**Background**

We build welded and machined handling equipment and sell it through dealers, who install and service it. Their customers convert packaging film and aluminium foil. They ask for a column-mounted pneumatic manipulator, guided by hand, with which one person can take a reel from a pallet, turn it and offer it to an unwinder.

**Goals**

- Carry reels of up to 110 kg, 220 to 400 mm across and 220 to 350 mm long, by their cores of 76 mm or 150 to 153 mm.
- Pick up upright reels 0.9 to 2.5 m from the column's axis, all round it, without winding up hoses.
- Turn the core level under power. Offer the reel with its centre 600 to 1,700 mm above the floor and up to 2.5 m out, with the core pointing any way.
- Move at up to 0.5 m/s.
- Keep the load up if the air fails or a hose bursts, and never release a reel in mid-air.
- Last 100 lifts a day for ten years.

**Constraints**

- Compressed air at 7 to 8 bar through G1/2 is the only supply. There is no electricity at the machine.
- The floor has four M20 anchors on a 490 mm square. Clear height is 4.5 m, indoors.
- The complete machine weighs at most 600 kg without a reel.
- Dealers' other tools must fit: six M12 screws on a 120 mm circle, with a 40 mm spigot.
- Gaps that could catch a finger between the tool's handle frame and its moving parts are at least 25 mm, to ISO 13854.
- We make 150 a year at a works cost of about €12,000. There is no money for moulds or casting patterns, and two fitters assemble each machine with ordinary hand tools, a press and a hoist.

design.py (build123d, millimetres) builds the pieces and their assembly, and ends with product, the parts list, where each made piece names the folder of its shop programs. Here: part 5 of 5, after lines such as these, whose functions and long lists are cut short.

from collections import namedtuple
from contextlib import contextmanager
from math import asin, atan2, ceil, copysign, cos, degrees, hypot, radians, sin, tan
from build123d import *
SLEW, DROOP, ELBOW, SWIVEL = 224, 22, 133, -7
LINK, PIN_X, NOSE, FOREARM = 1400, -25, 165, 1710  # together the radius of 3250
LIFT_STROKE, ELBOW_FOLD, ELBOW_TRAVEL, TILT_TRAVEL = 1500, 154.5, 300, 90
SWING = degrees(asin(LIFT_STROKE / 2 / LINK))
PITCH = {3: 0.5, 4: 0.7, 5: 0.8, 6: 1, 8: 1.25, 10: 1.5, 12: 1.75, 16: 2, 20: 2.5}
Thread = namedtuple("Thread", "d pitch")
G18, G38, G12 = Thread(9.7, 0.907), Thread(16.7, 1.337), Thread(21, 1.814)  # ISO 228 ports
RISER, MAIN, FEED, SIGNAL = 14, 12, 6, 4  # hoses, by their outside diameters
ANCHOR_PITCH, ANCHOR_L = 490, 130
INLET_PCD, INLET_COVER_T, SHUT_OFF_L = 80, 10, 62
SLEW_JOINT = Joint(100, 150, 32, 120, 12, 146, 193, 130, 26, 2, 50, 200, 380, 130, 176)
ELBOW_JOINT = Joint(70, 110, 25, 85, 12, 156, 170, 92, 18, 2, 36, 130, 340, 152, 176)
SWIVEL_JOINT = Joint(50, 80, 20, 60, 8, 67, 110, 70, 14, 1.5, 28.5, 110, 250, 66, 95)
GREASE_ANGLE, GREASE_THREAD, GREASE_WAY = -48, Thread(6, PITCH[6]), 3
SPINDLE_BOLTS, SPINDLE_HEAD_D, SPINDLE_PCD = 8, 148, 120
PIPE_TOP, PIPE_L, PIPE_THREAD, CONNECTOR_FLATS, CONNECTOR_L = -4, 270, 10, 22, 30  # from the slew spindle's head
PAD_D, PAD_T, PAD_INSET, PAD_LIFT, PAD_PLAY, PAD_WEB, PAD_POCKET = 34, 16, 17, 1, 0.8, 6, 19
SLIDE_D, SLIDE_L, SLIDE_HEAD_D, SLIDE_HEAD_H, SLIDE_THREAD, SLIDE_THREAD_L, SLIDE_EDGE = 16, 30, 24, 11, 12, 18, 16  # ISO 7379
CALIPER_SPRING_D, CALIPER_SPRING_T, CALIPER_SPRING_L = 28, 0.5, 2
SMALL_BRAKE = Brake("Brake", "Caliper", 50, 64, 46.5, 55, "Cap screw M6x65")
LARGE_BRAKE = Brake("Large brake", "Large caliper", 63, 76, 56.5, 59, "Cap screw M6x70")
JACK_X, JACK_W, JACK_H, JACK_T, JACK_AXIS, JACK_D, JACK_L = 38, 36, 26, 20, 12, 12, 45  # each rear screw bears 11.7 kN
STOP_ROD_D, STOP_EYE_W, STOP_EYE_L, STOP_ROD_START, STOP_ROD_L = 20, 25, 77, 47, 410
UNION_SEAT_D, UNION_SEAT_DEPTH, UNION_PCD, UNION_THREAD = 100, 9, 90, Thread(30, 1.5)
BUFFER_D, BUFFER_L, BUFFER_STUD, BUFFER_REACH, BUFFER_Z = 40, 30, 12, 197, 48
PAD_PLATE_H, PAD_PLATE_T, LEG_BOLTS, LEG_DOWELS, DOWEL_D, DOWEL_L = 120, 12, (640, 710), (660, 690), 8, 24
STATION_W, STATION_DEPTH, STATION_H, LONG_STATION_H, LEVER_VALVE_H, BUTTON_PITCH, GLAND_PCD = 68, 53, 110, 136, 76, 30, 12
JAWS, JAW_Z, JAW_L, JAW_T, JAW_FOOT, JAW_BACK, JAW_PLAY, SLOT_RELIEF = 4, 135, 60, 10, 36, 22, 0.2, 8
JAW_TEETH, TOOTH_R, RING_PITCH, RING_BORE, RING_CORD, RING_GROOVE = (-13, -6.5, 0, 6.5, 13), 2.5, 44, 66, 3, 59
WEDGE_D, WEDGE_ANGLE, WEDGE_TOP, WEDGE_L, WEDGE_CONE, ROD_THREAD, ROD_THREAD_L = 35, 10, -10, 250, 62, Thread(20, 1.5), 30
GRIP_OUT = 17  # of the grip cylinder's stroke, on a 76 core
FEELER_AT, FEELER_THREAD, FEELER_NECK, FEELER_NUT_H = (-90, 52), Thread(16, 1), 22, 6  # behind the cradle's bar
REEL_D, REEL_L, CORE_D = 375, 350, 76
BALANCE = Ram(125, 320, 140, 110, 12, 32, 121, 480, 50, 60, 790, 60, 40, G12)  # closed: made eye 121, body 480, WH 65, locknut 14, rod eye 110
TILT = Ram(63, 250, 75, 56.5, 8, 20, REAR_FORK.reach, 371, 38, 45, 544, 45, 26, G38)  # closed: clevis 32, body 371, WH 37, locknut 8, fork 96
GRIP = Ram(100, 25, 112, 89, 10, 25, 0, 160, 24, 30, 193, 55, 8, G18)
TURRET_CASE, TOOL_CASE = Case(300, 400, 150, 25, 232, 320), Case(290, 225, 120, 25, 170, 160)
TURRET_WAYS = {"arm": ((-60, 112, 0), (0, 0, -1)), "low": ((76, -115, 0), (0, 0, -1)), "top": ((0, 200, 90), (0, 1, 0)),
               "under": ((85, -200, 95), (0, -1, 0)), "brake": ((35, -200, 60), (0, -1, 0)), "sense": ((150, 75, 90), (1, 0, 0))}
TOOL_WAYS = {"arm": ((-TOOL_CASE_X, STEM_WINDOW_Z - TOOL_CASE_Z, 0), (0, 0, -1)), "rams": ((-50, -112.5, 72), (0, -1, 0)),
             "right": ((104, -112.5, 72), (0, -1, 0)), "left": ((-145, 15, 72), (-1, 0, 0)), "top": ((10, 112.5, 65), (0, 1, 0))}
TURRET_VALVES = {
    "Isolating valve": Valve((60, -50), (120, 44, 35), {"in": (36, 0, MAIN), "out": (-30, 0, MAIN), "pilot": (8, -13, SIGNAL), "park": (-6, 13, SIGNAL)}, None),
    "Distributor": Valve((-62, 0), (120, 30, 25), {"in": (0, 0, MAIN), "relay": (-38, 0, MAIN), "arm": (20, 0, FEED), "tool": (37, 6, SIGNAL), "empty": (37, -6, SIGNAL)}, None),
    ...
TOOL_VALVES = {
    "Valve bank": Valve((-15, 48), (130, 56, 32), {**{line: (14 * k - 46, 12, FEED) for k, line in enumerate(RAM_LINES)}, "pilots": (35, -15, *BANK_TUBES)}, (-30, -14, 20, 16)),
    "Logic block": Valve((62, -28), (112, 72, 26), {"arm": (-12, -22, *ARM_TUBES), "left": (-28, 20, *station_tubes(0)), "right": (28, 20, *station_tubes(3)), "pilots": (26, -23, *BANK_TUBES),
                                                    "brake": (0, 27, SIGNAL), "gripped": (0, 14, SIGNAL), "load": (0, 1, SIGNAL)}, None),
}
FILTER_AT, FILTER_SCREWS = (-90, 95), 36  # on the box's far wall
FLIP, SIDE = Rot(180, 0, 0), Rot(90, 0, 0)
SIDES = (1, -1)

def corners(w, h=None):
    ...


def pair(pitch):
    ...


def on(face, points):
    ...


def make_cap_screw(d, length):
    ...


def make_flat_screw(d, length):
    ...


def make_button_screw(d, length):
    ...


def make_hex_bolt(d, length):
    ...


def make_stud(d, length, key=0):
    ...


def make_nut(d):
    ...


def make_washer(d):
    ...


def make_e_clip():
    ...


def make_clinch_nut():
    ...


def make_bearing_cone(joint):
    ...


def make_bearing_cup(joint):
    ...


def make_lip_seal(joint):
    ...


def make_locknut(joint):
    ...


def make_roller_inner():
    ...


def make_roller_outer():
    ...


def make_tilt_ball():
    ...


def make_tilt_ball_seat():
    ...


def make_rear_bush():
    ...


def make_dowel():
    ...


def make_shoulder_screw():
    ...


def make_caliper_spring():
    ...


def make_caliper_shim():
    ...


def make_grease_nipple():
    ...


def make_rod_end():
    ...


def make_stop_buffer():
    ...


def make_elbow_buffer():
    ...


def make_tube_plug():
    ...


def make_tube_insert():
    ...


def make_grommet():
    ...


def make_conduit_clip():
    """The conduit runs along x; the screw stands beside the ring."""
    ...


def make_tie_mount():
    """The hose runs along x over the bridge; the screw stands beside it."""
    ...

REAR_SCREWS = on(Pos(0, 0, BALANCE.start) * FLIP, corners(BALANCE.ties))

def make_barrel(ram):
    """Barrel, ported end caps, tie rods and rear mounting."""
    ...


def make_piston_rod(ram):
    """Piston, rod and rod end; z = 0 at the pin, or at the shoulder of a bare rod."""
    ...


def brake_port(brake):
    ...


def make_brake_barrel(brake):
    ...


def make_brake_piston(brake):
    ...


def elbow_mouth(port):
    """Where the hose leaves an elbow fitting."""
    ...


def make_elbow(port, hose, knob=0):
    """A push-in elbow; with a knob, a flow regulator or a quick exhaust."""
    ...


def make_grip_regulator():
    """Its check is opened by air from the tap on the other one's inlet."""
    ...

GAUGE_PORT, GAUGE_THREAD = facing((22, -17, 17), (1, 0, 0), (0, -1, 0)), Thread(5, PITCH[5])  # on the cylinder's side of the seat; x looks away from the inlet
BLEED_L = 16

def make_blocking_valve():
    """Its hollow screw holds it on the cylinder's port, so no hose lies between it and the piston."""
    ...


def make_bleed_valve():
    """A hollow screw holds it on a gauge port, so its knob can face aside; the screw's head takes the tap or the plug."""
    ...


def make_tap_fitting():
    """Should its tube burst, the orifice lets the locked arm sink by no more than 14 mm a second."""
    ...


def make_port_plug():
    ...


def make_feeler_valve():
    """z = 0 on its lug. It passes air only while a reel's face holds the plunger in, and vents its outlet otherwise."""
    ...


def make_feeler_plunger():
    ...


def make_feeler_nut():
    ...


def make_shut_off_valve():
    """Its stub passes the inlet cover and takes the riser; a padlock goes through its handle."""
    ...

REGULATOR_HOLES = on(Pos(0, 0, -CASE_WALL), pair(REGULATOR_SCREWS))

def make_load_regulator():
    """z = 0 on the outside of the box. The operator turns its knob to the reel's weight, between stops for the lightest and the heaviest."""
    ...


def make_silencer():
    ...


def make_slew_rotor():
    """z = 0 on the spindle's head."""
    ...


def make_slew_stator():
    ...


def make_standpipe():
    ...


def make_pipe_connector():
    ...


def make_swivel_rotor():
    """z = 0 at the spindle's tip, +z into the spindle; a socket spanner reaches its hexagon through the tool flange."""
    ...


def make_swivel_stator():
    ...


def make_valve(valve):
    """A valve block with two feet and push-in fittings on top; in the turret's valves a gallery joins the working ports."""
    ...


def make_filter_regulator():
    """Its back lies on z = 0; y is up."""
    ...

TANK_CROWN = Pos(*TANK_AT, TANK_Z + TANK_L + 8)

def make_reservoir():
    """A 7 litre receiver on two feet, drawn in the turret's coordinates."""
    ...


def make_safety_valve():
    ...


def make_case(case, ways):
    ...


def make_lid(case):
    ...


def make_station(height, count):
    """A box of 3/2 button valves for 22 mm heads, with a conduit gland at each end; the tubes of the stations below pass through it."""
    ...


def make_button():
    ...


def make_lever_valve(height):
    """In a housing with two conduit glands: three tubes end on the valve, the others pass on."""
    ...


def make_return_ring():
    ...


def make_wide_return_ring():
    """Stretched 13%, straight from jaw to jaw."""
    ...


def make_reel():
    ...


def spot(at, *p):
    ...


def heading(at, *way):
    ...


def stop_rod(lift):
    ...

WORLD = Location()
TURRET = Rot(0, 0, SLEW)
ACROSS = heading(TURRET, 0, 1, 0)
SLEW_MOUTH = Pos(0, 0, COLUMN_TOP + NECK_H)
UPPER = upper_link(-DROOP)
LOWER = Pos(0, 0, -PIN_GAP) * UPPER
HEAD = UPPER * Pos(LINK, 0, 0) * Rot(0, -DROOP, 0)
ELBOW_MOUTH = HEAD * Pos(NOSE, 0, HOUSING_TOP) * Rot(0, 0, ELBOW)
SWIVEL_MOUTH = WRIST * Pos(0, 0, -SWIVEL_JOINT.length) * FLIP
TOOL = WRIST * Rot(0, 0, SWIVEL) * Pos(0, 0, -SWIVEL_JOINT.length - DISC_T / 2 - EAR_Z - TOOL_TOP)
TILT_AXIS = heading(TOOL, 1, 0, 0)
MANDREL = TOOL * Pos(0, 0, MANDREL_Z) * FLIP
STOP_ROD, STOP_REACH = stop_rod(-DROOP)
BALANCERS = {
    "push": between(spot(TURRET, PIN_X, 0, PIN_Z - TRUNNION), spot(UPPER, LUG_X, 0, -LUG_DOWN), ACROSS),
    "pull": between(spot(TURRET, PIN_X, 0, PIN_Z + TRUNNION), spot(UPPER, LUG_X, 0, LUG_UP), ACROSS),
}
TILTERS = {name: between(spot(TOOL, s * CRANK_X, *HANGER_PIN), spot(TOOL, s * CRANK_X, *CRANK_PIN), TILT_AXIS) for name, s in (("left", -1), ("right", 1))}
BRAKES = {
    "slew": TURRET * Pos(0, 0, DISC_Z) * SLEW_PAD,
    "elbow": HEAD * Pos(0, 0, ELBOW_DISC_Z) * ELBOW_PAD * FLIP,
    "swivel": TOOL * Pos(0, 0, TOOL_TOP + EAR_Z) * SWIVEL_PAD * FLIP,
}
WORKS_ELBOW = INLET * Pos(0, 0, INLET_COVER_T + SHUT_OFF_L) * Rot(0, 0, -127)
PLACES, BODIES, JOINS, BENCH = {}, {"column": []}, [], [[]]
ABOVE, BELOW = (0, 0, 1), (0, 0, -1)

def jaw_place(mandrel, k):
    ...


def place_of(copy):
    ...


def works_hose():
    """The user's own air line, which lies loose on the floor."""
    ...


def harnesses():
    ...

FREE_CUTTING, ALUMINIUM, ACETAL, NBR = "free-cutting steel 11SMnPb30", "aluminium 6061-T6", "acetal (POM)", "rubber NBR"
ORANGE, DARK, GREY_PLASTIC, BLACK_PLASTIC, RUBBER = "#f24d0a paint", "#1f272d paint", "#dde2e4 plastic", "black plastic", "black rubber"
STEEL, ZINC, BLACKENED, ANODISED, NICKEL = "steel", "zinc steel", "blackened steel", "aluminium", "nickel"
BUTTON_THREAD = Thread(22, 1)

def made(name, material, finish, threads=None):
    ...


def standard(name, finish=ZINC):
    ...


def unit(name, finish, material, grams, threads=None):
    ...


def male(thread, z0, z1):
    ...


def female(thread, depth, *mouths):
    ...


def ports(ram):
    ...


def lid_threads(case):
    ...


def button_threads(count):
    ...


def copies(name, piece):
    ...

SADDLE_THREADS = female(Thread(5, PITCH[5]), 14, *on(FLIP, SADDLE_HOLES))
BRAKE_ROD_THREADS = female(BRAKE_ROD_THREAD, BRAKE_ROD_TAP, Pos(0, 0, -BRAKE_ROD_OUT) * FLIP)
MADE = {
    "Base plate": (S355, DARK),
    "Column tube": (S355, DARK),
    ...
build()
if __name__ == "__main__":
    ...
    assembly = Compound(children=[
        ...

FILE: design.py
        *copies("Cap screw M10x100", make_cap_screw(10, 100)),  # Cap screw M10x100
        *copies("Cap screw M12x30", make_cap_screw(12, 30)),  # Cap screw M12x30
        *copies("Cap screw M12x45", make_cap_screw(12, 45)),  # Cap screw M12x45
        *copies("Cap screw M16x40", make_cap_screw(16, 40)),  # Cap screw M16x40
        *copies("Cap screw M20x55", make_cap_screw(20, 55)),  # Cap screw M20x55
        *copies("Flat screw M6x16", make_flat_screw(6, 16)),  # Flat screw M6x16
        *copies("Flat screw M6x35", make_flat_screw(6, 35)),  # Flat screw M6x35
        *copies("Flat screw M10x25", make_flat_screw(10, 25)),  # Flat screw M10x25
        *copies("Button screw M6x10", make_button_screw(6, 10)),  # Button screw M6x10
        *copies("Button screw M8x20", make_button_screw(8, 20)),  # Button screw M8x20
        *copies("Button screw M10x20", make_button_screw(10, 20)),  # Button screw M10x20
        *copies("Hex bolt M8x30", make_hex_bolt(8, 30)),  # Hex bolt M8x30
        *copies("Hex bolt M12x25", make_hex_bolt(12, 25)),  # Hex bolt M12x25
        *copies("Hex bolt M12x35", make_hex_bolt(12, 35)),  # Hex bolt M12x35
        *copies("Jack screw", make_hex_bolt(JACK_D, JACK_L)),  # Jack screw
        *copies("Nut M12", make_nut(12)),  # Nut M12
        *copies("Nut M20", make_nut(20)),  # Nut M20
        *copies("Washer M6", make_washer(6)),  # Washer M6
        *copies("Washer M8", make_washer(8)),  # Washer M8
        *copies("Washer M12", make_washer(12)),  # Washer M12
        *copies("Washer M20", make_washer(20)),  # Washer M20
        *copies("Set screw M8x10", make_stud(8, 10, key=4)),  # Set screw M8x10
        *copies("Set screw M8x20", make_stud(8, 20, key=4)),  # Set screw M8x20
        *copies("Anchor stud", make_stud(20, ANCHOR_L)),  # Anchor stud
        *copies("Stop rod", make_stud(STOP_ROD_D, STOP_ROD_L)),  # Stop rod
        *copies("E-clip", make_e_clip()),  # E-clip
        *copies("Dowel", make_dowel()),  # Dowel
        *copies("Clinch nut", make_clinch_nut()),  # Clinch nut
        *copies("Return ring", make_return_ring()),  # Return ring
        *copies("Wide return ring", make_wide_return_ring()),  # Wide return ring
        *copies("Slew bearing cone", make_bearing_cone(SLEW_JOINT)),  # Slew bearing cone
        *copies("Slew bearing cup", make_bearing_cup(SLEW_JOINT)),  # Slew bearing cup

        *copies("Slew seal", make_lip_seal(SLEW_JOINT)),  # Slew seal
        *copies("Slew locknut", make_locknut(SLEW_JOINT)),  # Slew locknut
        *copies("Elbow bearing cone", make_bearing_cone(ELBOW_JOINT)),  # Elbow bearing cone
        *copies("Elbow bearing cup", make_bearing_cup(ELBOW_JOINT)),  # Elbow bearing cup
        *copies("Elbow seal", make_lip_seal(ELBOW_JOINT)),  # Elbow seal
        *copies("Elbow locknut", make_locknut(ELBOW_JOINT)),  # Elbow locknut
        *copies("Swivel bearing cone", make_bearing_cone(SWIVEL_JOINT)),  # Swivel bearing cone
        *copies("Swivel bearing cup", make_bearing_cup(SWIVEL_JOINT)),  # Swivel bearing cup
        *copies("Swivel seal", make_lip_seal(SWIVEL_JOINT)),  # Swivel seal
        *copies("Swivel locknut", make_locknut(SWIVEL_JOINT)),  # Swivel locknut
        *copies("Link bearing inner", make_roller_inner()),  # Link bearing inner
        *copies("Link bearing outer", make_roller_outer()),  # Link bearing outer
        *copies("Tilt bearing inner", make_tilt_ball()),  # Tilt bearing inner
        *copies("Tilt bearing outer", make_tilt_ball_seat()),  # Tilt bearing outer
        *copies("Rear bush", make_rear_bush()),  # Rear bush
        *copies("Rod end", make_rod_end()),  # Rod end
        *copies("Stop buffer", make_stop_buffer()),  # Stop buffer
        *copies("Elbow buffer", make_elbow_buffer()),  # Elbow buffer
        *copies("Tube plug", make_tube_plug()),  # Tube plug
        *copies("Tube insert", make_tube_insert()),  # Tube insert
        *copies("Grommet", make_grommet()),  # Grommet
        *copies("Tie mount", make_tie_mount()),  # Tie mount
        *copies("Conduit clip", make_conduit_clip()),  # Conduit clip
        *copies("Balance cylinder", make_barrel(BALANCE)),  # Balance cylinder
        *copies("Balance rod", make_piston_rod(BALANCE)),  # Balance rod
        *copies("Tilt cylinder", make_barrel(TILT)),  # Tilt cylinder
        *copies("Tilt rod", make_piston_rod(TILT)),  # Tilt rod
        *copies("Grip cylinder", make_barrel(GRIP)),  # Grip cylinder
        *copies("Grip rod", make_piston_rod(GRIP)),  # Grip rod
        *copies("Brake cylinder", make_brake_barrel(SMALL_BRAKE)),  # Brake cylinder
        *copies("Brake piston", make_brake_piston(SMALL_BRAKE)),  # Brake piston
        *copies("Large brake cylinder", make_brake_barrel(LARGE_BRAKE)),  # Large brake cylinder
        *copies("Large brake piston", make_brake_piston(LARGE_BRAKE)),  # Large brake piston
        *copies("Shoulder screw", make_shoulder_screw()),  # Shoulder screw
        *copies("Caliper spring", make_caliper_spring()),  # Caliper spring
        *copies("Caliper shim", make_caliper_shim()),  # Caliper shim
        *copies("Grease nipple", make_grease_nipple()),  # Grease nipple
        *copies("Quick exhaust", make_elbow(G18, SIGNAL, 12)),  # Quick exhaust
        *copies("Grip regulator", make_grip_regulator()),  # Grip regulator
        *copies("Tilt regulator", make_elbow(G38, FEED, 16)),  # Tilt regulator
        *copies("Blocking valve", make_blocking_valve()),  # Blocking valve
        *copies("Bleed valve", make_bleed_valve()),  # Bleed valve
        *copies("Tap fitting", make_tap_fitting()),  # Tap fitting
        *copies("Port plug", make_port_plug()),  # Port plug
        *copies("Feeler valve", make_feeler_valve()),  # Feeler valve
        *copies("Feeler plunger", make_feeler_plunger()),  # Feeler plunger
        *copies("Feeler nut", make_feeler_nut()),  # Feeler nut
        *copies("Shut-off valve", make_shut_off_valve()),  # Shut-off valve
        *copies("Inlet elbow", make_elbow(G12, RISER)),  # Inlet elbow
        *copies("Silencer", make_silencer()),  # Silencer
        *copies("Slew union body", make_slew_stator()),  # Slew union body
        *copies("Slew union rotor", make_slew_rotor()),  # Slew union rotor
        *copies("Standpipe", make_standpipe()),  # Standpipe
        *copies("Pipe connector", make_pipe_connector()),  # Pipe connector
        *copies("Swivel union body", make_swivel_stator()),  # Swivel union body
        *copies("Swivel union rotor", make_swivel_rotor()),  # Swivel union rotor
        *copies("Distributor", make_valve(TURRET_VALVES["Distributor"])),  # Distributor
        *copies("Relay valve", make_valve(TURRET_VALVES["Relay valve"])),  # Relay valve
        *copies("Isolating valve", make_valve(TURRET_VALVES["Isolating valve"])),  # Isolating valve
        *copies("Threshold valve", make_valve(TURRET_VALVES["Threshold valve"])),  # Threshold valve
        *copies("Lock valve", make_valve(TURRET_VALVES["Lock valve"])),  # Lock valve
        *copies("Air fuse", make_valve(TURRET_VALVES["Air fuse"])),  # Air fuse
        *copies("Delay valve", make_valve(TURRET_VALVES["Delay valve"])),  # Delay valve
        *copies("Set-down valve", make_valve(TURRET_VALVES["Set-down valve"])),  # Set-down valve
        *copies("Ramp valve", make_valve(TURRET_VALVES["Ramp valve"])),  # Ramp valve
        *copies("Empty regulator", make_valve(TURRET_VALVES["Empty regulator"])),  # Empty regulator
        *copies("Load regulator", make_load_regulator()),  # Load regulator
        *copies("Shuttle valve", make_valve(TURRET_VALVES["Shuttle valve"])),  # Shuttle valve
        *copies("Brake manifold", make_valve(TURRET_VALVES["Brake manifold"])),  # Brake manifold
        *copies("Valve bank", make_valve(TOOL_VALVES["Valve bank"])),  # Valve bank
        *copies("Logic block", make_valve(TOOL_VALVES["Logic block"])),  # Logic block
        *copies("Filter regulator", make_filter_regulator()),  # Filter regulator
        *copies("Reservoir", make_reservoir()),  # Reservoir
        *copies("Safety valve", make_safety_valve()),  # Safety valve
        *copies("Turret box", make_case(TURRET_CASE, TURRET_WAYS)),  # Turret box
        *copies("Turret lid", make_lid(TURRET_CASE)),  # Turret lid
        *copies("Tool box", make_case(TOOL_CASE, TOOL_WAYS)),  # Tool box
        *copies("Tool lid", make_lid(TOOL_CASE)),  # Tool lid
        *copies("Two-button station", make_station(STATION_H, 2)),  # Two-button station
        *copies("Three-button station", make_station(LONG_STATION_H, 3)),  # Three-button station
        *copies("Lever valve", make_lever_valve(LEVER_VALVE_H)),  # Lever valve
        *copies("Blue button", make_button()),  # Blue button
        *copies("Green button", make_button()),  # Green button
        *copies("White button", make_button()),  # White button
        *copies("Black button", make_button()),  # Black button
        *copies("Reel", make_reel()),  # Reel
    ])

    def hinge(name, fixed, moves, at, axis, **more):
        return {"name": name, "type": "hinge", "on": fixed, "moves": moves, "at": spot(at), "axis": axis, **more}

    def slide(name, fixed, moves, at, limits, way=ABOVE, **more):
        return {"name": name, "type": "slide", "on": fixed, "moves": moves, "at": spot(at), "axis": heading(at, *way), "range": limits, **more}

    def ring_seat(jaw, ring):
        return spot(jaw_place(MANDREL, jaw), RING_BORE / 2, pair(RING_PITCH)[ring][0], JAW_T / 2)

    def caliper_spring(copy, name, body):
        return {"copy": copy, "from": [f"{name} caliper", spot(place_of(copy))], "to": [body, spot(place_of(copy), 0, 0, CALIPER_SPRING_L)]}

    RAISE = heading(TURRET, 0, -1, 0)
    LOWEST, HIGHEST = DROOP - SWING, DROOP + SWING
    FOLDED, OPENED = ELBOW_FOLD - ELBOW, ELBOW_FOLD - ELBOW_TRAVEL - ELBOW
    JAW_RATIO = tan(radians(WEDGE_ANGLE))
    RAMS = [(name, BALANCE, "turret", "upper link", ACROSS, *stand) for name, stand in BALANCERS.items()] + [(name, TILT, "tool", "cradle", TILT_AXIS, *stand) for name, stand in TILTERS.items()]
    # Two pads at 0.4 and 6 bar: slew 249 N m, elbow 220 N m, swivel 97 N m
    BRAKED = [
        ("slew", "turret", 1, "Large caliper-1", ["Large brake cylinder-1", "Large brake piston-1"], 1800, 2420),
        ("elbow", "head", 2, "Large caliper-2", ["Large brake cylinder-2", "Large brake piston-2"], 1800, 2420),
        ("swivel", "tool", 3, "Caliper-1", ["Brake cylinder-1", "Brake piston-1"], 1120, 1510),
    ]
    BRAKE_STROKE = PAD_LIFT + PAD_PLAY
    FEELER = "snap-action plunger valve 3/2, normally closed, on at 12 and off at 4 of 20 stroke, neck M16 x 1, tube 4"

    product = {
        "name": "Column-mounted pneumatic reel manipulator",
        "yearly": 150,
        "pieces": {
            **{name: made(name, *spec) for name, spec in MADE.items()},
            "Cap screw M3x8": standard("ISO4762 M3x8"),
            "Cap screw M4x12": standard("ISO4762 M4x12"),
            "Cap screw M5x12": standard("ISO4762 M5x12"),
            "Cap screw M5x16": standard("ISO4762 M5x16"),
            "Cap screw M5x30": standard("ISO4762 M5x30"),
            "Cap screw M5x45": standard("ISO4762 M5x45"),
            "Cap screw M6x12": standard("ISO4762 M6x12"),
            "Cap screw M6x16": standard("ISO4762 M6x16"),
            "Cap screw M6x20": standard("ISO4762 M6x20"),
            "Cap screw M6x25": standard("ISO4762 M6x25"),
            "Cap screw M6x30": standard("ISO4762 M6x30"),
            "Cap screw M6x60": standard("ISO4762 M6x60"),
            "Cap screw M6x65": standard("ISO4762 M6x65"),
            "Cap screw M6x70": standard("ISO4762 M6x70"),
            "Cap screw M8x20": standard("ISO4762 M8x20"),
            "Cap screw M8x40": standard("ISO4762 M8x40"),
            "Cap screw M8x45": standard("ISO4762 M8x45"),
            "Cap screw M8x70": standard("ISO4762 M8x70"),
            "Cap screw M10x25": standard("ISO4762 M10x25"),
            "Cap screw M10x100": standard("ISO4762 M10x100"),
            "Cap screw M12x30": standard("ISO4762 M12x30"),
            "Cap screw M12x45": standard("ISO4762 M12x45"),
            "Cap screw M16x40": standard("ISO4762 M16x40"),
            "Cap screw M20x55": standard("ISO4762 M20x55"),
            "Flat screw M6x16": standard("ISO10642 M6x16"),
            "Flat screw M6x35": standard("ISO10642 M6x35"),
            "Flat screw M10x25": standard("ISO10642 M10x25"),
            "Button screw M6x10": standard("ISO7380 M6x10"),
            "Button screw M8x20": standard("ISO7380 M8x20"),
            "Button screw M10x20": standard("ISO7380 M10x20"),
            "Hex bolt M8x30": standard("ISO4017 M8x30"),
            "Hex bolt M12x25": standard("ISO4017 M12x25"),
            "Hex bolt M12x35": standard("ISO4017 M12x35"),
            "Jack screw": standard(f"ISO4017 M{JACK_D}x{JACK_L}"),
            "Nut M12": standard("ISO4032 M12"),
            "Nut M20": standard("ISO4032 M20"),
            "Washer M6": standard("ISO7089 M6"),
            "Washer M8": standard("ISO7089 M8"),
            "Washer M12": standard("ISO7089 M12"),
            "Washer M20": standard("ISO7089 M20"),
            "Set screw M8x10": standard("ISO4026 M8x10"),
            "Set screw M8x20": standard("ISO4026 M8x20"),
            "Anchor stud": standard(f"ROD M20x{ANCHOR_L}"),
            "Stop rod": standard(f"ROD M{STOP_ROD_D}x{STOP_ROD_L}"),
            "E-clip": standard("DIN6799 12"),
            "Dowel": standard(f"ISO2338 {DOWEL_D}x{DOWEL_L}", STEEL),
            "Clinch nut": standard("CLINCH M6"),
            "Return ring": unit("rubber ring 54 x 3, stretched over the jaws", RUBBER, NBR, 2),
            "Wide return ring": unit("rubber ring 110 x 3, stretched over the jaws", RUBBER, NBR, 3),
            "Slew bearing cone": unit("taper roller bearing 32020 X, 100 x 150 x 32", STEEL, "bearing steel", 1250),
            "Slew bearing cup": unit("taper roller bearing 32020 X, 100 x 150 x 32", STEEL, "bearing steel", 650),
            "Slew seal": unit("radial shaft seal DIN 3760 A 120 x 150 x 12", RUBBER, NBR, 130),
            "Slew locknut": unit("self-locking shaft nut GUK 20, M100 x 2", STEEL, "steel", 700, female(Thread(SLEW_JOINT.bore, SLEW_JOINT.pitch), SLEW_JOINT.nut_w, FLIP)),
            "Elbow bearing cone": unit("taper roller bearing 32014 X, 70 x 110 x 25", STEEL, "bearing steel", 550),
            "Elbow bearing cup": unit("taper roller bearing 32014 X, 70 x 110 x 25", STEEL, "bearing steel", 290),
            "Elbow seal": unit("radial shaft seal DIN 3760 A 85 x 110 x 12", RUBBER, NBR, 75),
            "Elbow locknut": unit("self-locking shaft nut GUK 14, M70 x 2", STEEL, "steel", 250, female(Thread(ELBOW_JOINT.bore, ELBOW_JOINT.pitch), ELBOW_JOINT.nut_w, FLIP)),
            "Swivel bearing cone": unit("taper roller bearing 32010 X, 50 x 80 x 20", STEEL, "bearing steel", 240),
            "Swivel bearing cup": unit("taper roller bearing 32010 X, 50 x 80 x 20", STEEL, "bearing steel", 130),
            "Swivel seal": unit("radial shaft seal DIN 3760 A 60 x 80 x 8", RUBBER, NBR, 35),
            "Swivel locknut": unit("self-locking shaft nut GUK 10, M50 x 1.5", STEEL, "steel", 150, female(Thread(SWIVEL_JOINT.bore, SWIVEL_JOINT.pitch), SWIVEL_JOINT.nut_w, FLIP)),
            "Link bearing inner": unit("sealed spherical roller bearing BS2-2206, 30 x 62 x 25", STEEL, "bearing steel", 190),
            "Link bearing outer": unit("sealed spherical roller bearing BS2-2206, 30 x 62 x 25", STEEL, "bearing steel", 150),
            "Tilt bearing inner": unit("spherical plain bearing GE 25, 25 x 42 x 20, maintenance-free", STEEL, "bearing steel", 55),
            "Tilt bearing outer": unit("spherical plain bearing GE 25, 25 x 42 x 20, maintenance-free", STEEL, "bearing steel", 60),
            "Rear bush": unit("drawn cup needle roller bearing HK 3020 2RS, 30 x 37 x 20, sealed and greased", STEEL, "bearing steel", 40),
            "Rod end": unit("rod end DIN ISO 12240-4 K 20, female M20", ZINC, "steel", 400, female(Thread(20, 2.5), 33, Pos(0, 0, STOP_EYE_L))),
            "Stop buffer": unit("hollow rubber buffer 40 x 20 x 16, 90 Shore A", "grey rubber", "polyurethane rubber", 19),
            "Elbow buffer": unit("rubber buffer 40 x 30 with stud M8, 90 Shore A", RUBBER, "polyurethane rubber", 65, male(Thread(8, PITCH[8]), 0, -BUFFER_STUD)),
            "Tube plug": unit("rubber plug for tube 30 x 3", RUBBER, NBR, 6),
            "Tube insert": unit("knurled tube insert M8 for tube 25 x 2.5", ZINC, "steel", 40, female(Thread(8, 1.25), 20, WORLD)),
            "Grommet": unit("rubber grommet 24 for a hole of 32", RUBBER, NBR, 4),
            "Tie mount": unit("screw-on cable tie mount", BLACK_PLASTIC, "PA6", 2),
            "Conduit clip": unit("conduit clip 21", BLACK_PLASTIC, "PA6", 6),
            "Balance cylinder": unit("low-friction air cylinder ISO 15552, 125 x 320, with rod eye", ANODISED, "aluminium", 6400, ports(BALANCE) + female(Thread(BALANCE.tie_d, PITCH[BALANCE.tie_d]), 20, *REAR_SCREWS)),
            "Balance rod": unit("low-friction air cylinder ISO 15552, 125 x 320, with rod eye", "chrome", "steel", 5200),
            "Tilt cylinder": unit("air cylinder ISO 15552, 63 x 250, with narrow rear clevis AB6 and rod clevis", ANODISED, "aluminium", 1900, ports(TILT)),
            "Tilt rod": unit("air cylinder ISO 15552, 63 x 250, with narrow rear clevis AB6 and rod clevis", "chrome", "steel", 1400),
            "Grip cylinder": unit("air cylinder 100 x 25 with safety spring, tie-rod type", ANODISED, "aluminium", 2900, ports(GRIP) + female(Thread(10, 1.5), GRIP.cap - 2, *on(Pos(0, 0, GRIP.length), corners(GRIP.ties)))),
            "Grip rod": unit("air cylinder 100 x 25 with safety spring, tie-rod type", "chrome", "steel", 900, male(ROD_THREAD, 0, ROD_THREAD_L)),
            "Brake cylinder": unit("compact air cylinder ISO 21287, 50 x 10, spring return", ANODISED, "aluminium", 380, female(G18, 12, brake_port(SMALL_BRAKE))),
            "Brake piston": unit("compact air cylinder ISO 21287, 50 x 10, spring return", "chrome", "steel", 130, BRAKE_ROD_THREADS),
            "Large brake cylinder": unit("compact air cylinder ISO 21287, 63 x 10, spring return", ANODISED, "aluminium", 560, female(G18, 12, brake_port(LARGE_BRAKE))),
            "Large brake piston": unit("compact air cylinder ISO 21287, 63 x 10, spring return", "chrome", "steel", 180, BRAKE_ROD_THREADS),
            "Shoulder screw": unit("shoulder screw ISO 7379, 16 x 30, M12", BLACKENED, "steel", 95, male(Thread(SLIDE_THREAD, PITCH[SLIDE_THREAD]), -SLIDE_L, -SLIDE_L - SLIDE_THREAD_L)),
            "Caliper spring": {**unit("curved spring washer 16.5 x 28 x 0.5, free height 2.5, 27 N at 2", STEEL, "spring steel", 1.6), "flexible": True},
            "Caliper shim": unit("laminated peel shim 12.2 x 28, in layers of 0.1", STEEL, "steel", 8),
            "Grease nipple": unit("grease nipple DIN 71412 A, M6 x 1", ZINC, "steel", 3, male(GREASE_THREAD, 0, -5.5)),
            "Quick exhaust": unit("quick-exhaust elbow G1/8, tube 4", NICKEL, "brass", 25, male(G18, 0, -8)),
            "Grip regulator": unit("piloted check valve with flow regulator G1/8, tube 6, pilot and tap for tube 4", NICKEL, "brass", 35, male(G18, 0, -8)),
            "Tilt regulator": unit("one-way flow regulator G3/8, tube 6", NICKEL, "brass", 55, male(G38, 0, -8)),
            "Blocking valve": unit("banjo blocking valve 2/2 G1/2 with hose-burst check, tube 12, opened by a pilot, tube 4, gauge port M5 on the cylinder's side", ANODISED, "aluminium", 210,
                                   male(G12, 0, -8) + female(GAUGE_THREAD, 7, GAUGE_PORT)),
            "Bleed valve": unit("banjo bleed valve M5, throttled to 0.5, hollow screw with female head M5", NICKEL, "brass", 11, male(GAUGE_THREAD, 0, -5) + female(GAUGE_THREAD, 6, Pos(0, 0, BLEED_L))),
            "Tap fitting": unit("push-in fitting M5 with orifice 0.5, tube 4", NICKEL, "brass", 7, male(GAUGE_THREAD, 0, -5)),
            "Port plug": unit("blanking plug M5 with seal", NICKEL, "brass", 2, male(GAUGE_THREAD, 0, -5)),
            "Feeler valve": unit(FEELER, ANODISED, "aluminium", 100, male(FEELER_THREAD, 0, -FEELER_NECK)),
            "Feeler plunger": unit(FEELER, STEEL, "steel", 50),
            "Feeler nut": unit("panel nut M16 x 1", NICKEL, "brass", 11, female(FEELER_THREAD, FEELER_NUT_H, FLIP)),
            "Shut-off valve": unit("lockable 3/2 shut-off and exhaust valve G1/2, outlet for tube 14", NICKEL, "brass", 330, male(G12, 0, -INLET_COVER_T) + female(G12, 12, Pos(0, 0, SHUT_OFF_L))),
            "Inlet elbow": unit("push-in elbow G1/2, tube 14", NICKEL, "brass", 80, male(G12, 0, -8)),
            "Silencer": unit("sintered silencer G1/2", NICKEL, "bronze", 45, male(G12, 0, -8)),
            "Slew union body": unit("flanged rotary air union G3/8, one passage", ANODISED, "aluminium", 220),
            "Slew union rotor": unit("flanged rotary air union G3/8, one passage", STEEL, "steel", 120, female(G38, PIPE_THREAD + 2, Pos(0, 0, PIPE_TOP - PIPE_THREAD) * FLIP)),
            "Standpipe": unit(f"pipe nipple 3/8 x {PIPE_L}", ZINC, "steel", 227, male(G38, 0, -PIPE_THREAD) + male(G38, PIPE_THREAD - PIPE_L, -PIPE_L)),
            "Pipe connector": unit("push-in fitting, female G3/8, tube 14", NICKEL, "brass", 45, female(G38, PIPE_THREAD + 2, WORLD)),
            "Swivel union body": unit("rotary air union M30 x 1.5, six passages, one plugged, tube stubs 37 long", ANODISED, "aluminium", 520),
            "Swivel union rotor": unit("rotary air union M30 x 1.5, six passages, one plugged, tube stubs 37 long", STEEL, "steel", 480, male(UNION_THREAD, 0, 14)),
            "Distributor": unit("air distributor G3/8, five ports", ANODISED, "aluminium", 170),
            "Relay valve": unit("piloted precision relay valve G1/2 with silencer, 8 bar", ANODISED, "aluminium", 850),
            "Isolating valve": unit("air-piloted 5/2 valve G3/8, spring return, with silencers", ANODISED, "aluminium", 380),
            "Threshold valve": unit("adjustable pressure sequence valve 3/2, 2 to 8 bar, tube 4", ANODISED, "aluminium", 180),
            "Lock valve": unit("air-piloted 3/2 valve, normally open, three outlets, tube 4", ANODISED, "aluminium", 70),
            "Air fuse": unit("excess-flow shut-off valve G3/8, shuts at 19 normal litres a second, resets itself, tube 12", ANODISED, "aluminium", 180),
            "Delay valve": unit("pneumatic on-delay valve 3/2, 1 to 15 s, vents at once, tube 4", ANODISED, "aluminium", 80),
            "Set-down valve": unit("adjustable pressure sequence valve 3/2, normally open, external pilot 2 to 8 bar, tube 4", ANODISED, "aluminium", 140),
            "Ramp valve": unit("one-way precision throttle, tube 4", ANODISED, "aluminium", 60),
            "Empty regulator": unit("precision pilot regulator G1/4, 0.1 to 8 bar", ANODISED, "aluminium", 300),
            "Load regulator": unit("panel-mounted precision pilot regulator, 0.1 to 8 bar, locking knob", ANODISED, "aluminium", 300, female(Thread(5, PITCH[5]), 12, *REGULATOR_HOLES)),
            "Shuttle valve": unit("shuttle valve, tube 4", ANODISED, "aluminium", 50),
            "Brake manifold": unit("air manifold with shuttle valve, two inlets and three outlets for tube 4", ANODISED, "aluminium", 80),
            "Valve bank": unit("air-piloted valve bank: 5/3 for tilt, 5/2 with regulator for grip", ANODISED, "aluminium", 600),
            "Logic block": unit("pneumatic logic block: two-hand controls for release and tilt, grip memory, bleed throttle, brake and set-down interlock", ANODISED, "aluminium", 450),
            "Filter regulator": unit("filter regulator G1/2, 40 micron, with gauge and non-return valve", ANODISED, "aluminium", 750, female(Thread(6, 1), 14, *on(FLIP, pair(FILTER_SCREWS)))),
            "Reservoir": unit("air receiver 7 litres, 11 bar, with feet and drain", ORANGE, "steel", 4800, female(G38, 10, TANK_CROWN)),
            "Safety valve": unit("safety relief valve G3/8, 10 bar", "brass", "brass", 80, male(G38, 0, -8)),
            "Turret box": unit("enclosure 400 x 300 x 150, IP56", GREY_PLASTIC, "ABS", 1000, lid_threads(TURRET_CASE)),
            "Turret lid": unit("lid for enclosure 400 x 300 x 150, IP56", GREY_PLASTIC, "ABS", 520),
            "Tool box": unit("enclosure 290 x 225 x 120, IP56", GREY_PLASTIC, "ABS", 580, lid_threads(TOOL_CASE)),
            "Tool lid": unit("lid for enclosure 290 x 225 x 120, IP56", GREY_PLASTIC, "ABS", 310),
            "Two-button station": unit("pneumatic push-button station, two 3/2 valves", GREY_PLASTIC, "ABS", 260, SADDLE_THREADS + button_threads(2)),
            "Three-button station": unit("pneumatic push-button station, three 3/2 valves", GREY_PLASTIC, "ABS", 340, SADDLE_THREADS + button_threads(3)),
            "Lever valve": unit("hand lever valve 5/3, G1/8", ANODISED, "aluminium", 300, SADDLE_THREADS),
            "Blue button": unit("button head 22 mm, blue", "#2f6fc0 plastic", "PA6", 12, male(BUTTON_THREAD, 0, -12)),
            "Green button": unit("button head 22 mm, green", "#1f7a45 plastic", "PA6", 12, male(BUTTON_THREAD, 0, -12)),
            "White button": unit("button head 22 mm, white", "#eeeeee plastic", "PA6", 12, male(BUTTON_THREAD, 0, -12)),
            "Black button": unit("button head 22 mm, black", "#151515 plastic", "PA6", 12, male(BUTTON_THREAD, 0, -12)),
            "Reel": {**unit("reel of packaging film on a 76 mm core", "#d4102c plastic", "PP", 31000), "prop": True},
        },
        "bodies": BODIES,
        "joins": JOINS,
        "joints": [
            # Slew, elbow and swivel are pushed by hand; each has a parking brake, put on by air
            hinge("slew", "column", "turret", SLEW_MOUTH, ABOVE, holds_by="hand"),
            hinge("lift", "turret", "upper link", UPPER, RAISE, range=[LOWEST, HIGHEST]),
            hinge("head pin", "upper link", "head", HEAD, RAISE),
            hinge("lower pin", "turret", "lower link", LOWER, RAISE),
            hinge("stop pivot", "turret", "stop guide", STOP_ROD * Pos(0, 0, STOP_REACH), ACROSS),
            slide("stop rod", "stop guide", "stop rod", STOP_ROD * Pos(0, 0, STOP_REACH), [STOP_REACH - stop_rod(s * SWING)[1] for s in SIDES]),
            hinge("elbow", "head", "forearm", ELBOW_MOUTH, ABOVE, range=[OPENED, FOLDED], holds_by="hand"),
            hinge("swivel", "forearm", "tool", SWIVEL_MOUTH, ABOVE, holds_by="hand"),
            hinge("tilt", "tool", "cradle", TOOL, TILT_AXIS, range=[0, TILT_TRAVEL]),
            slide("grip", "cradle", "wedge", MANDREL, [-GRIP_OUT, GRIP.stroke - GRIP_OUT]),
            *[slide(f"jaw {k + 1}", "cradle", f"jaw {k + 1}", jaw_place(MANDREL, k), [-GRIP_OUT * JAW_RATIO, (GRIP.stroke - GRIP_OUT) * JAW_RATIO], (1, 0, 0)) for k in range(JAWS)],
            *[hinge(f"{name} pivot", fixed, f"{name} barrel", at, axis) for name, _, fixed, _, axis, at, _ in RAMS],
            *[slide(f"{name} stroke", f"{name} barrel", f"{name} rod", at, [ram.closed - length, ram.closed + ram.stroke - length]) for name, ram, _, _, _, at, length in RAMS],
            *[slide(f"{name} float", body, f"{name} caliper", BRAKES[name], [0, PAD_PLAY], holds_by="load") for name, body, *_ in BRAKED],
            *[slide(f"{name} brake", f"{name} caliper", f"{name} brake piston", BRAKES[name], [0, BRAKE_STROKE], BELOW, after={f"{name} float": PAD_PLAY}) for name in BRAKES],
        ],
        "loops": [
            {"between": ["lower link", "head"], "at": spot(LOWER, LINK, 0, 0), "axis": ACROSS},
            {"between": ["stop rod", "upper link"], "at": spot(STOP_ROD), "axis": ACROSS},  # the screw clamps the rod end's ball
            *[{"between": [f"{name} rod", moved], "at": spot(at, 0, 0, length), "axis": axis} for name, _, _, moved, axis, at, length in RAMS],
        ],
        "stops": [
            {"joint": "lift", "at": LOWEST, "between": ["Stop buffer-1", "Stop anvil-1"]},
            {"joint": "lift", "at": HIGHEST, "between": ["Stop buffer-2", "Stop anvil-1"]},
            {"joint": "elbow", "at": FOLDED, "between": ["Forearm beam-1", "Elbow buffer-1"]},
            {"joint": "elbow", "at": OPENED, "between": ["Forearm beam-1", "Elbow buffer-2"]},
            {"joint": "grip", "at": -GRIP_OUT, "between": ["Grip rod-1", "Grip cylinder-1"]},
            {"joint": "grip", "at": GRIP.stroke - GRIP_OUT, "between": ["Grip rod-1", "Grip cylinder-1"]},
            *[{"joint": f"{name} float", "at": 0, "between": [caliper, f"Shoulder screw-{2 * k}"]} for name, _, k, caliper, *_ in BRAKED],
            *[{"joint": f"{name} float", "at": PAD_PLAY, "between": [f"Fixed pad-{k}", f"{name.title()} disc-1"]} for name, _, k, *_ in BRAKED],
            *[{"joint": f"{name} brake", "at": BRAKE_STROKE, "between": [f"Brake pad-{k}", f"{name.title()} disc-1"]} for name, _, k, *_ in BRAKED],
            *[{"joint": f"{name} brake", "at": 0, "between": parts} for name, *_, parts, _, _ in BRAKED],
        ],
        "followers": [{"joint": f"jaw {k}", "between": [f"Jaw-{k}", "Wedge-1"], "toward": -1} for k in range(1, JAWS + 1)],
        "springs": [
            *[{"copy": f"Return ring-{k + 1}", "from": [f"jaw {k + 1}", ring_seat(k, k)], "to": [f"jaw {k + 3}", ring_seat(k + 2, k)]} for k in (0, 1)],
            *[caliper_spring(f"Caliper spring-{2 * k - side}", name, body) for name, body, k, *_ in BRAKED for side in (0, 1)],
        ],
        "bends": [[f"Return ring-{ring}", f"Jaw-{k + 1}"] for ring in (1, 2) for k in range(JAWS)],
        # Lift: 8590 N of push and 8030 N of pull at 7 bar, on 280 mm; peak at 8 bar. Tilt: twice 1870 N at 6 bar, on 148 mm with the core level.
        "drives": [
            {"joint": "lift", "by": ["Balance cylinder-1", "Balance rod-1"], "rated": 4650, "peak": 5320, "speed": 20, "brake": True},
            {"joint": "tilt", "by": ["Tilt cylinder-1", "Tilt rod-1"], "rated": 550, "peak": 730, "speed": 25},
            {"joint": "grip", "by": ["Grip cylinder-1", "Grip rod-1"], "rated": 4700, "peak": 6280, "speed": 25},
            *[{"joint": f"{name} brake", "by": parts, "rated": rated, "peak": peak, "speed": 20} for name, *_, parts, rated, peak in BRAKED],
        ],
        "tools": [{"on": "Mandrel-1", "at": spot(MANDREL, 0, 0, REEL_L / 2), "payload_kg": 110}],  # the heaviest reel; with the tool, 195 kg at the flange
        "carries": [{"on": ["Mandrel-1"], "newtons": 1080}],
        "harnesses": harnesses(),
        "cables": [works_hose()],
        "order": BENCH[0],
        "show": [
            {"move": {"lift": 30}, "seconds": 1.5},
            {"move": {"slew": 35, "elbow": -60, "swivel": -50, "tilt": TILT_TRAVEL}, "seconds": 3.6},
            {"move": {"lift": 12}, "seconds": 1},
            {"move": {"grip": -GRIP_OUT}, "seconds": 0.7},
            {"move": {**{f"{name} float": PAD_PLAY for name in BRAKES}, **{f"{name} brake": BRAKE_STROKE for name in BRAKES}}, "seconds": 0.3},
        ],
        "stands": False,
        "mounted": [f"Anchor stud-{k}" for k in range(1, 5)],
        "spec": {
            "grams": 519000,
            "mates": [["Inlet cover-1", "G1/2"], ["Base plate-1", f"holes {ANCHOR_PITCH}"], ["Swivel spindle-1", f"PCD {SPINDLE_PCD}"]],
            "loads": [{"in": "Reservoir-1", "bar": 8}],
            "flows": [{"of": "air", "bar": 7, "in": spot(WORKS_ELBOW * elbow_mouth(G12), 0, 0, -3), "out": spot(place_of("Blocking valve-1"), 0, 0, -4), "bore": 7}],
        },
    }
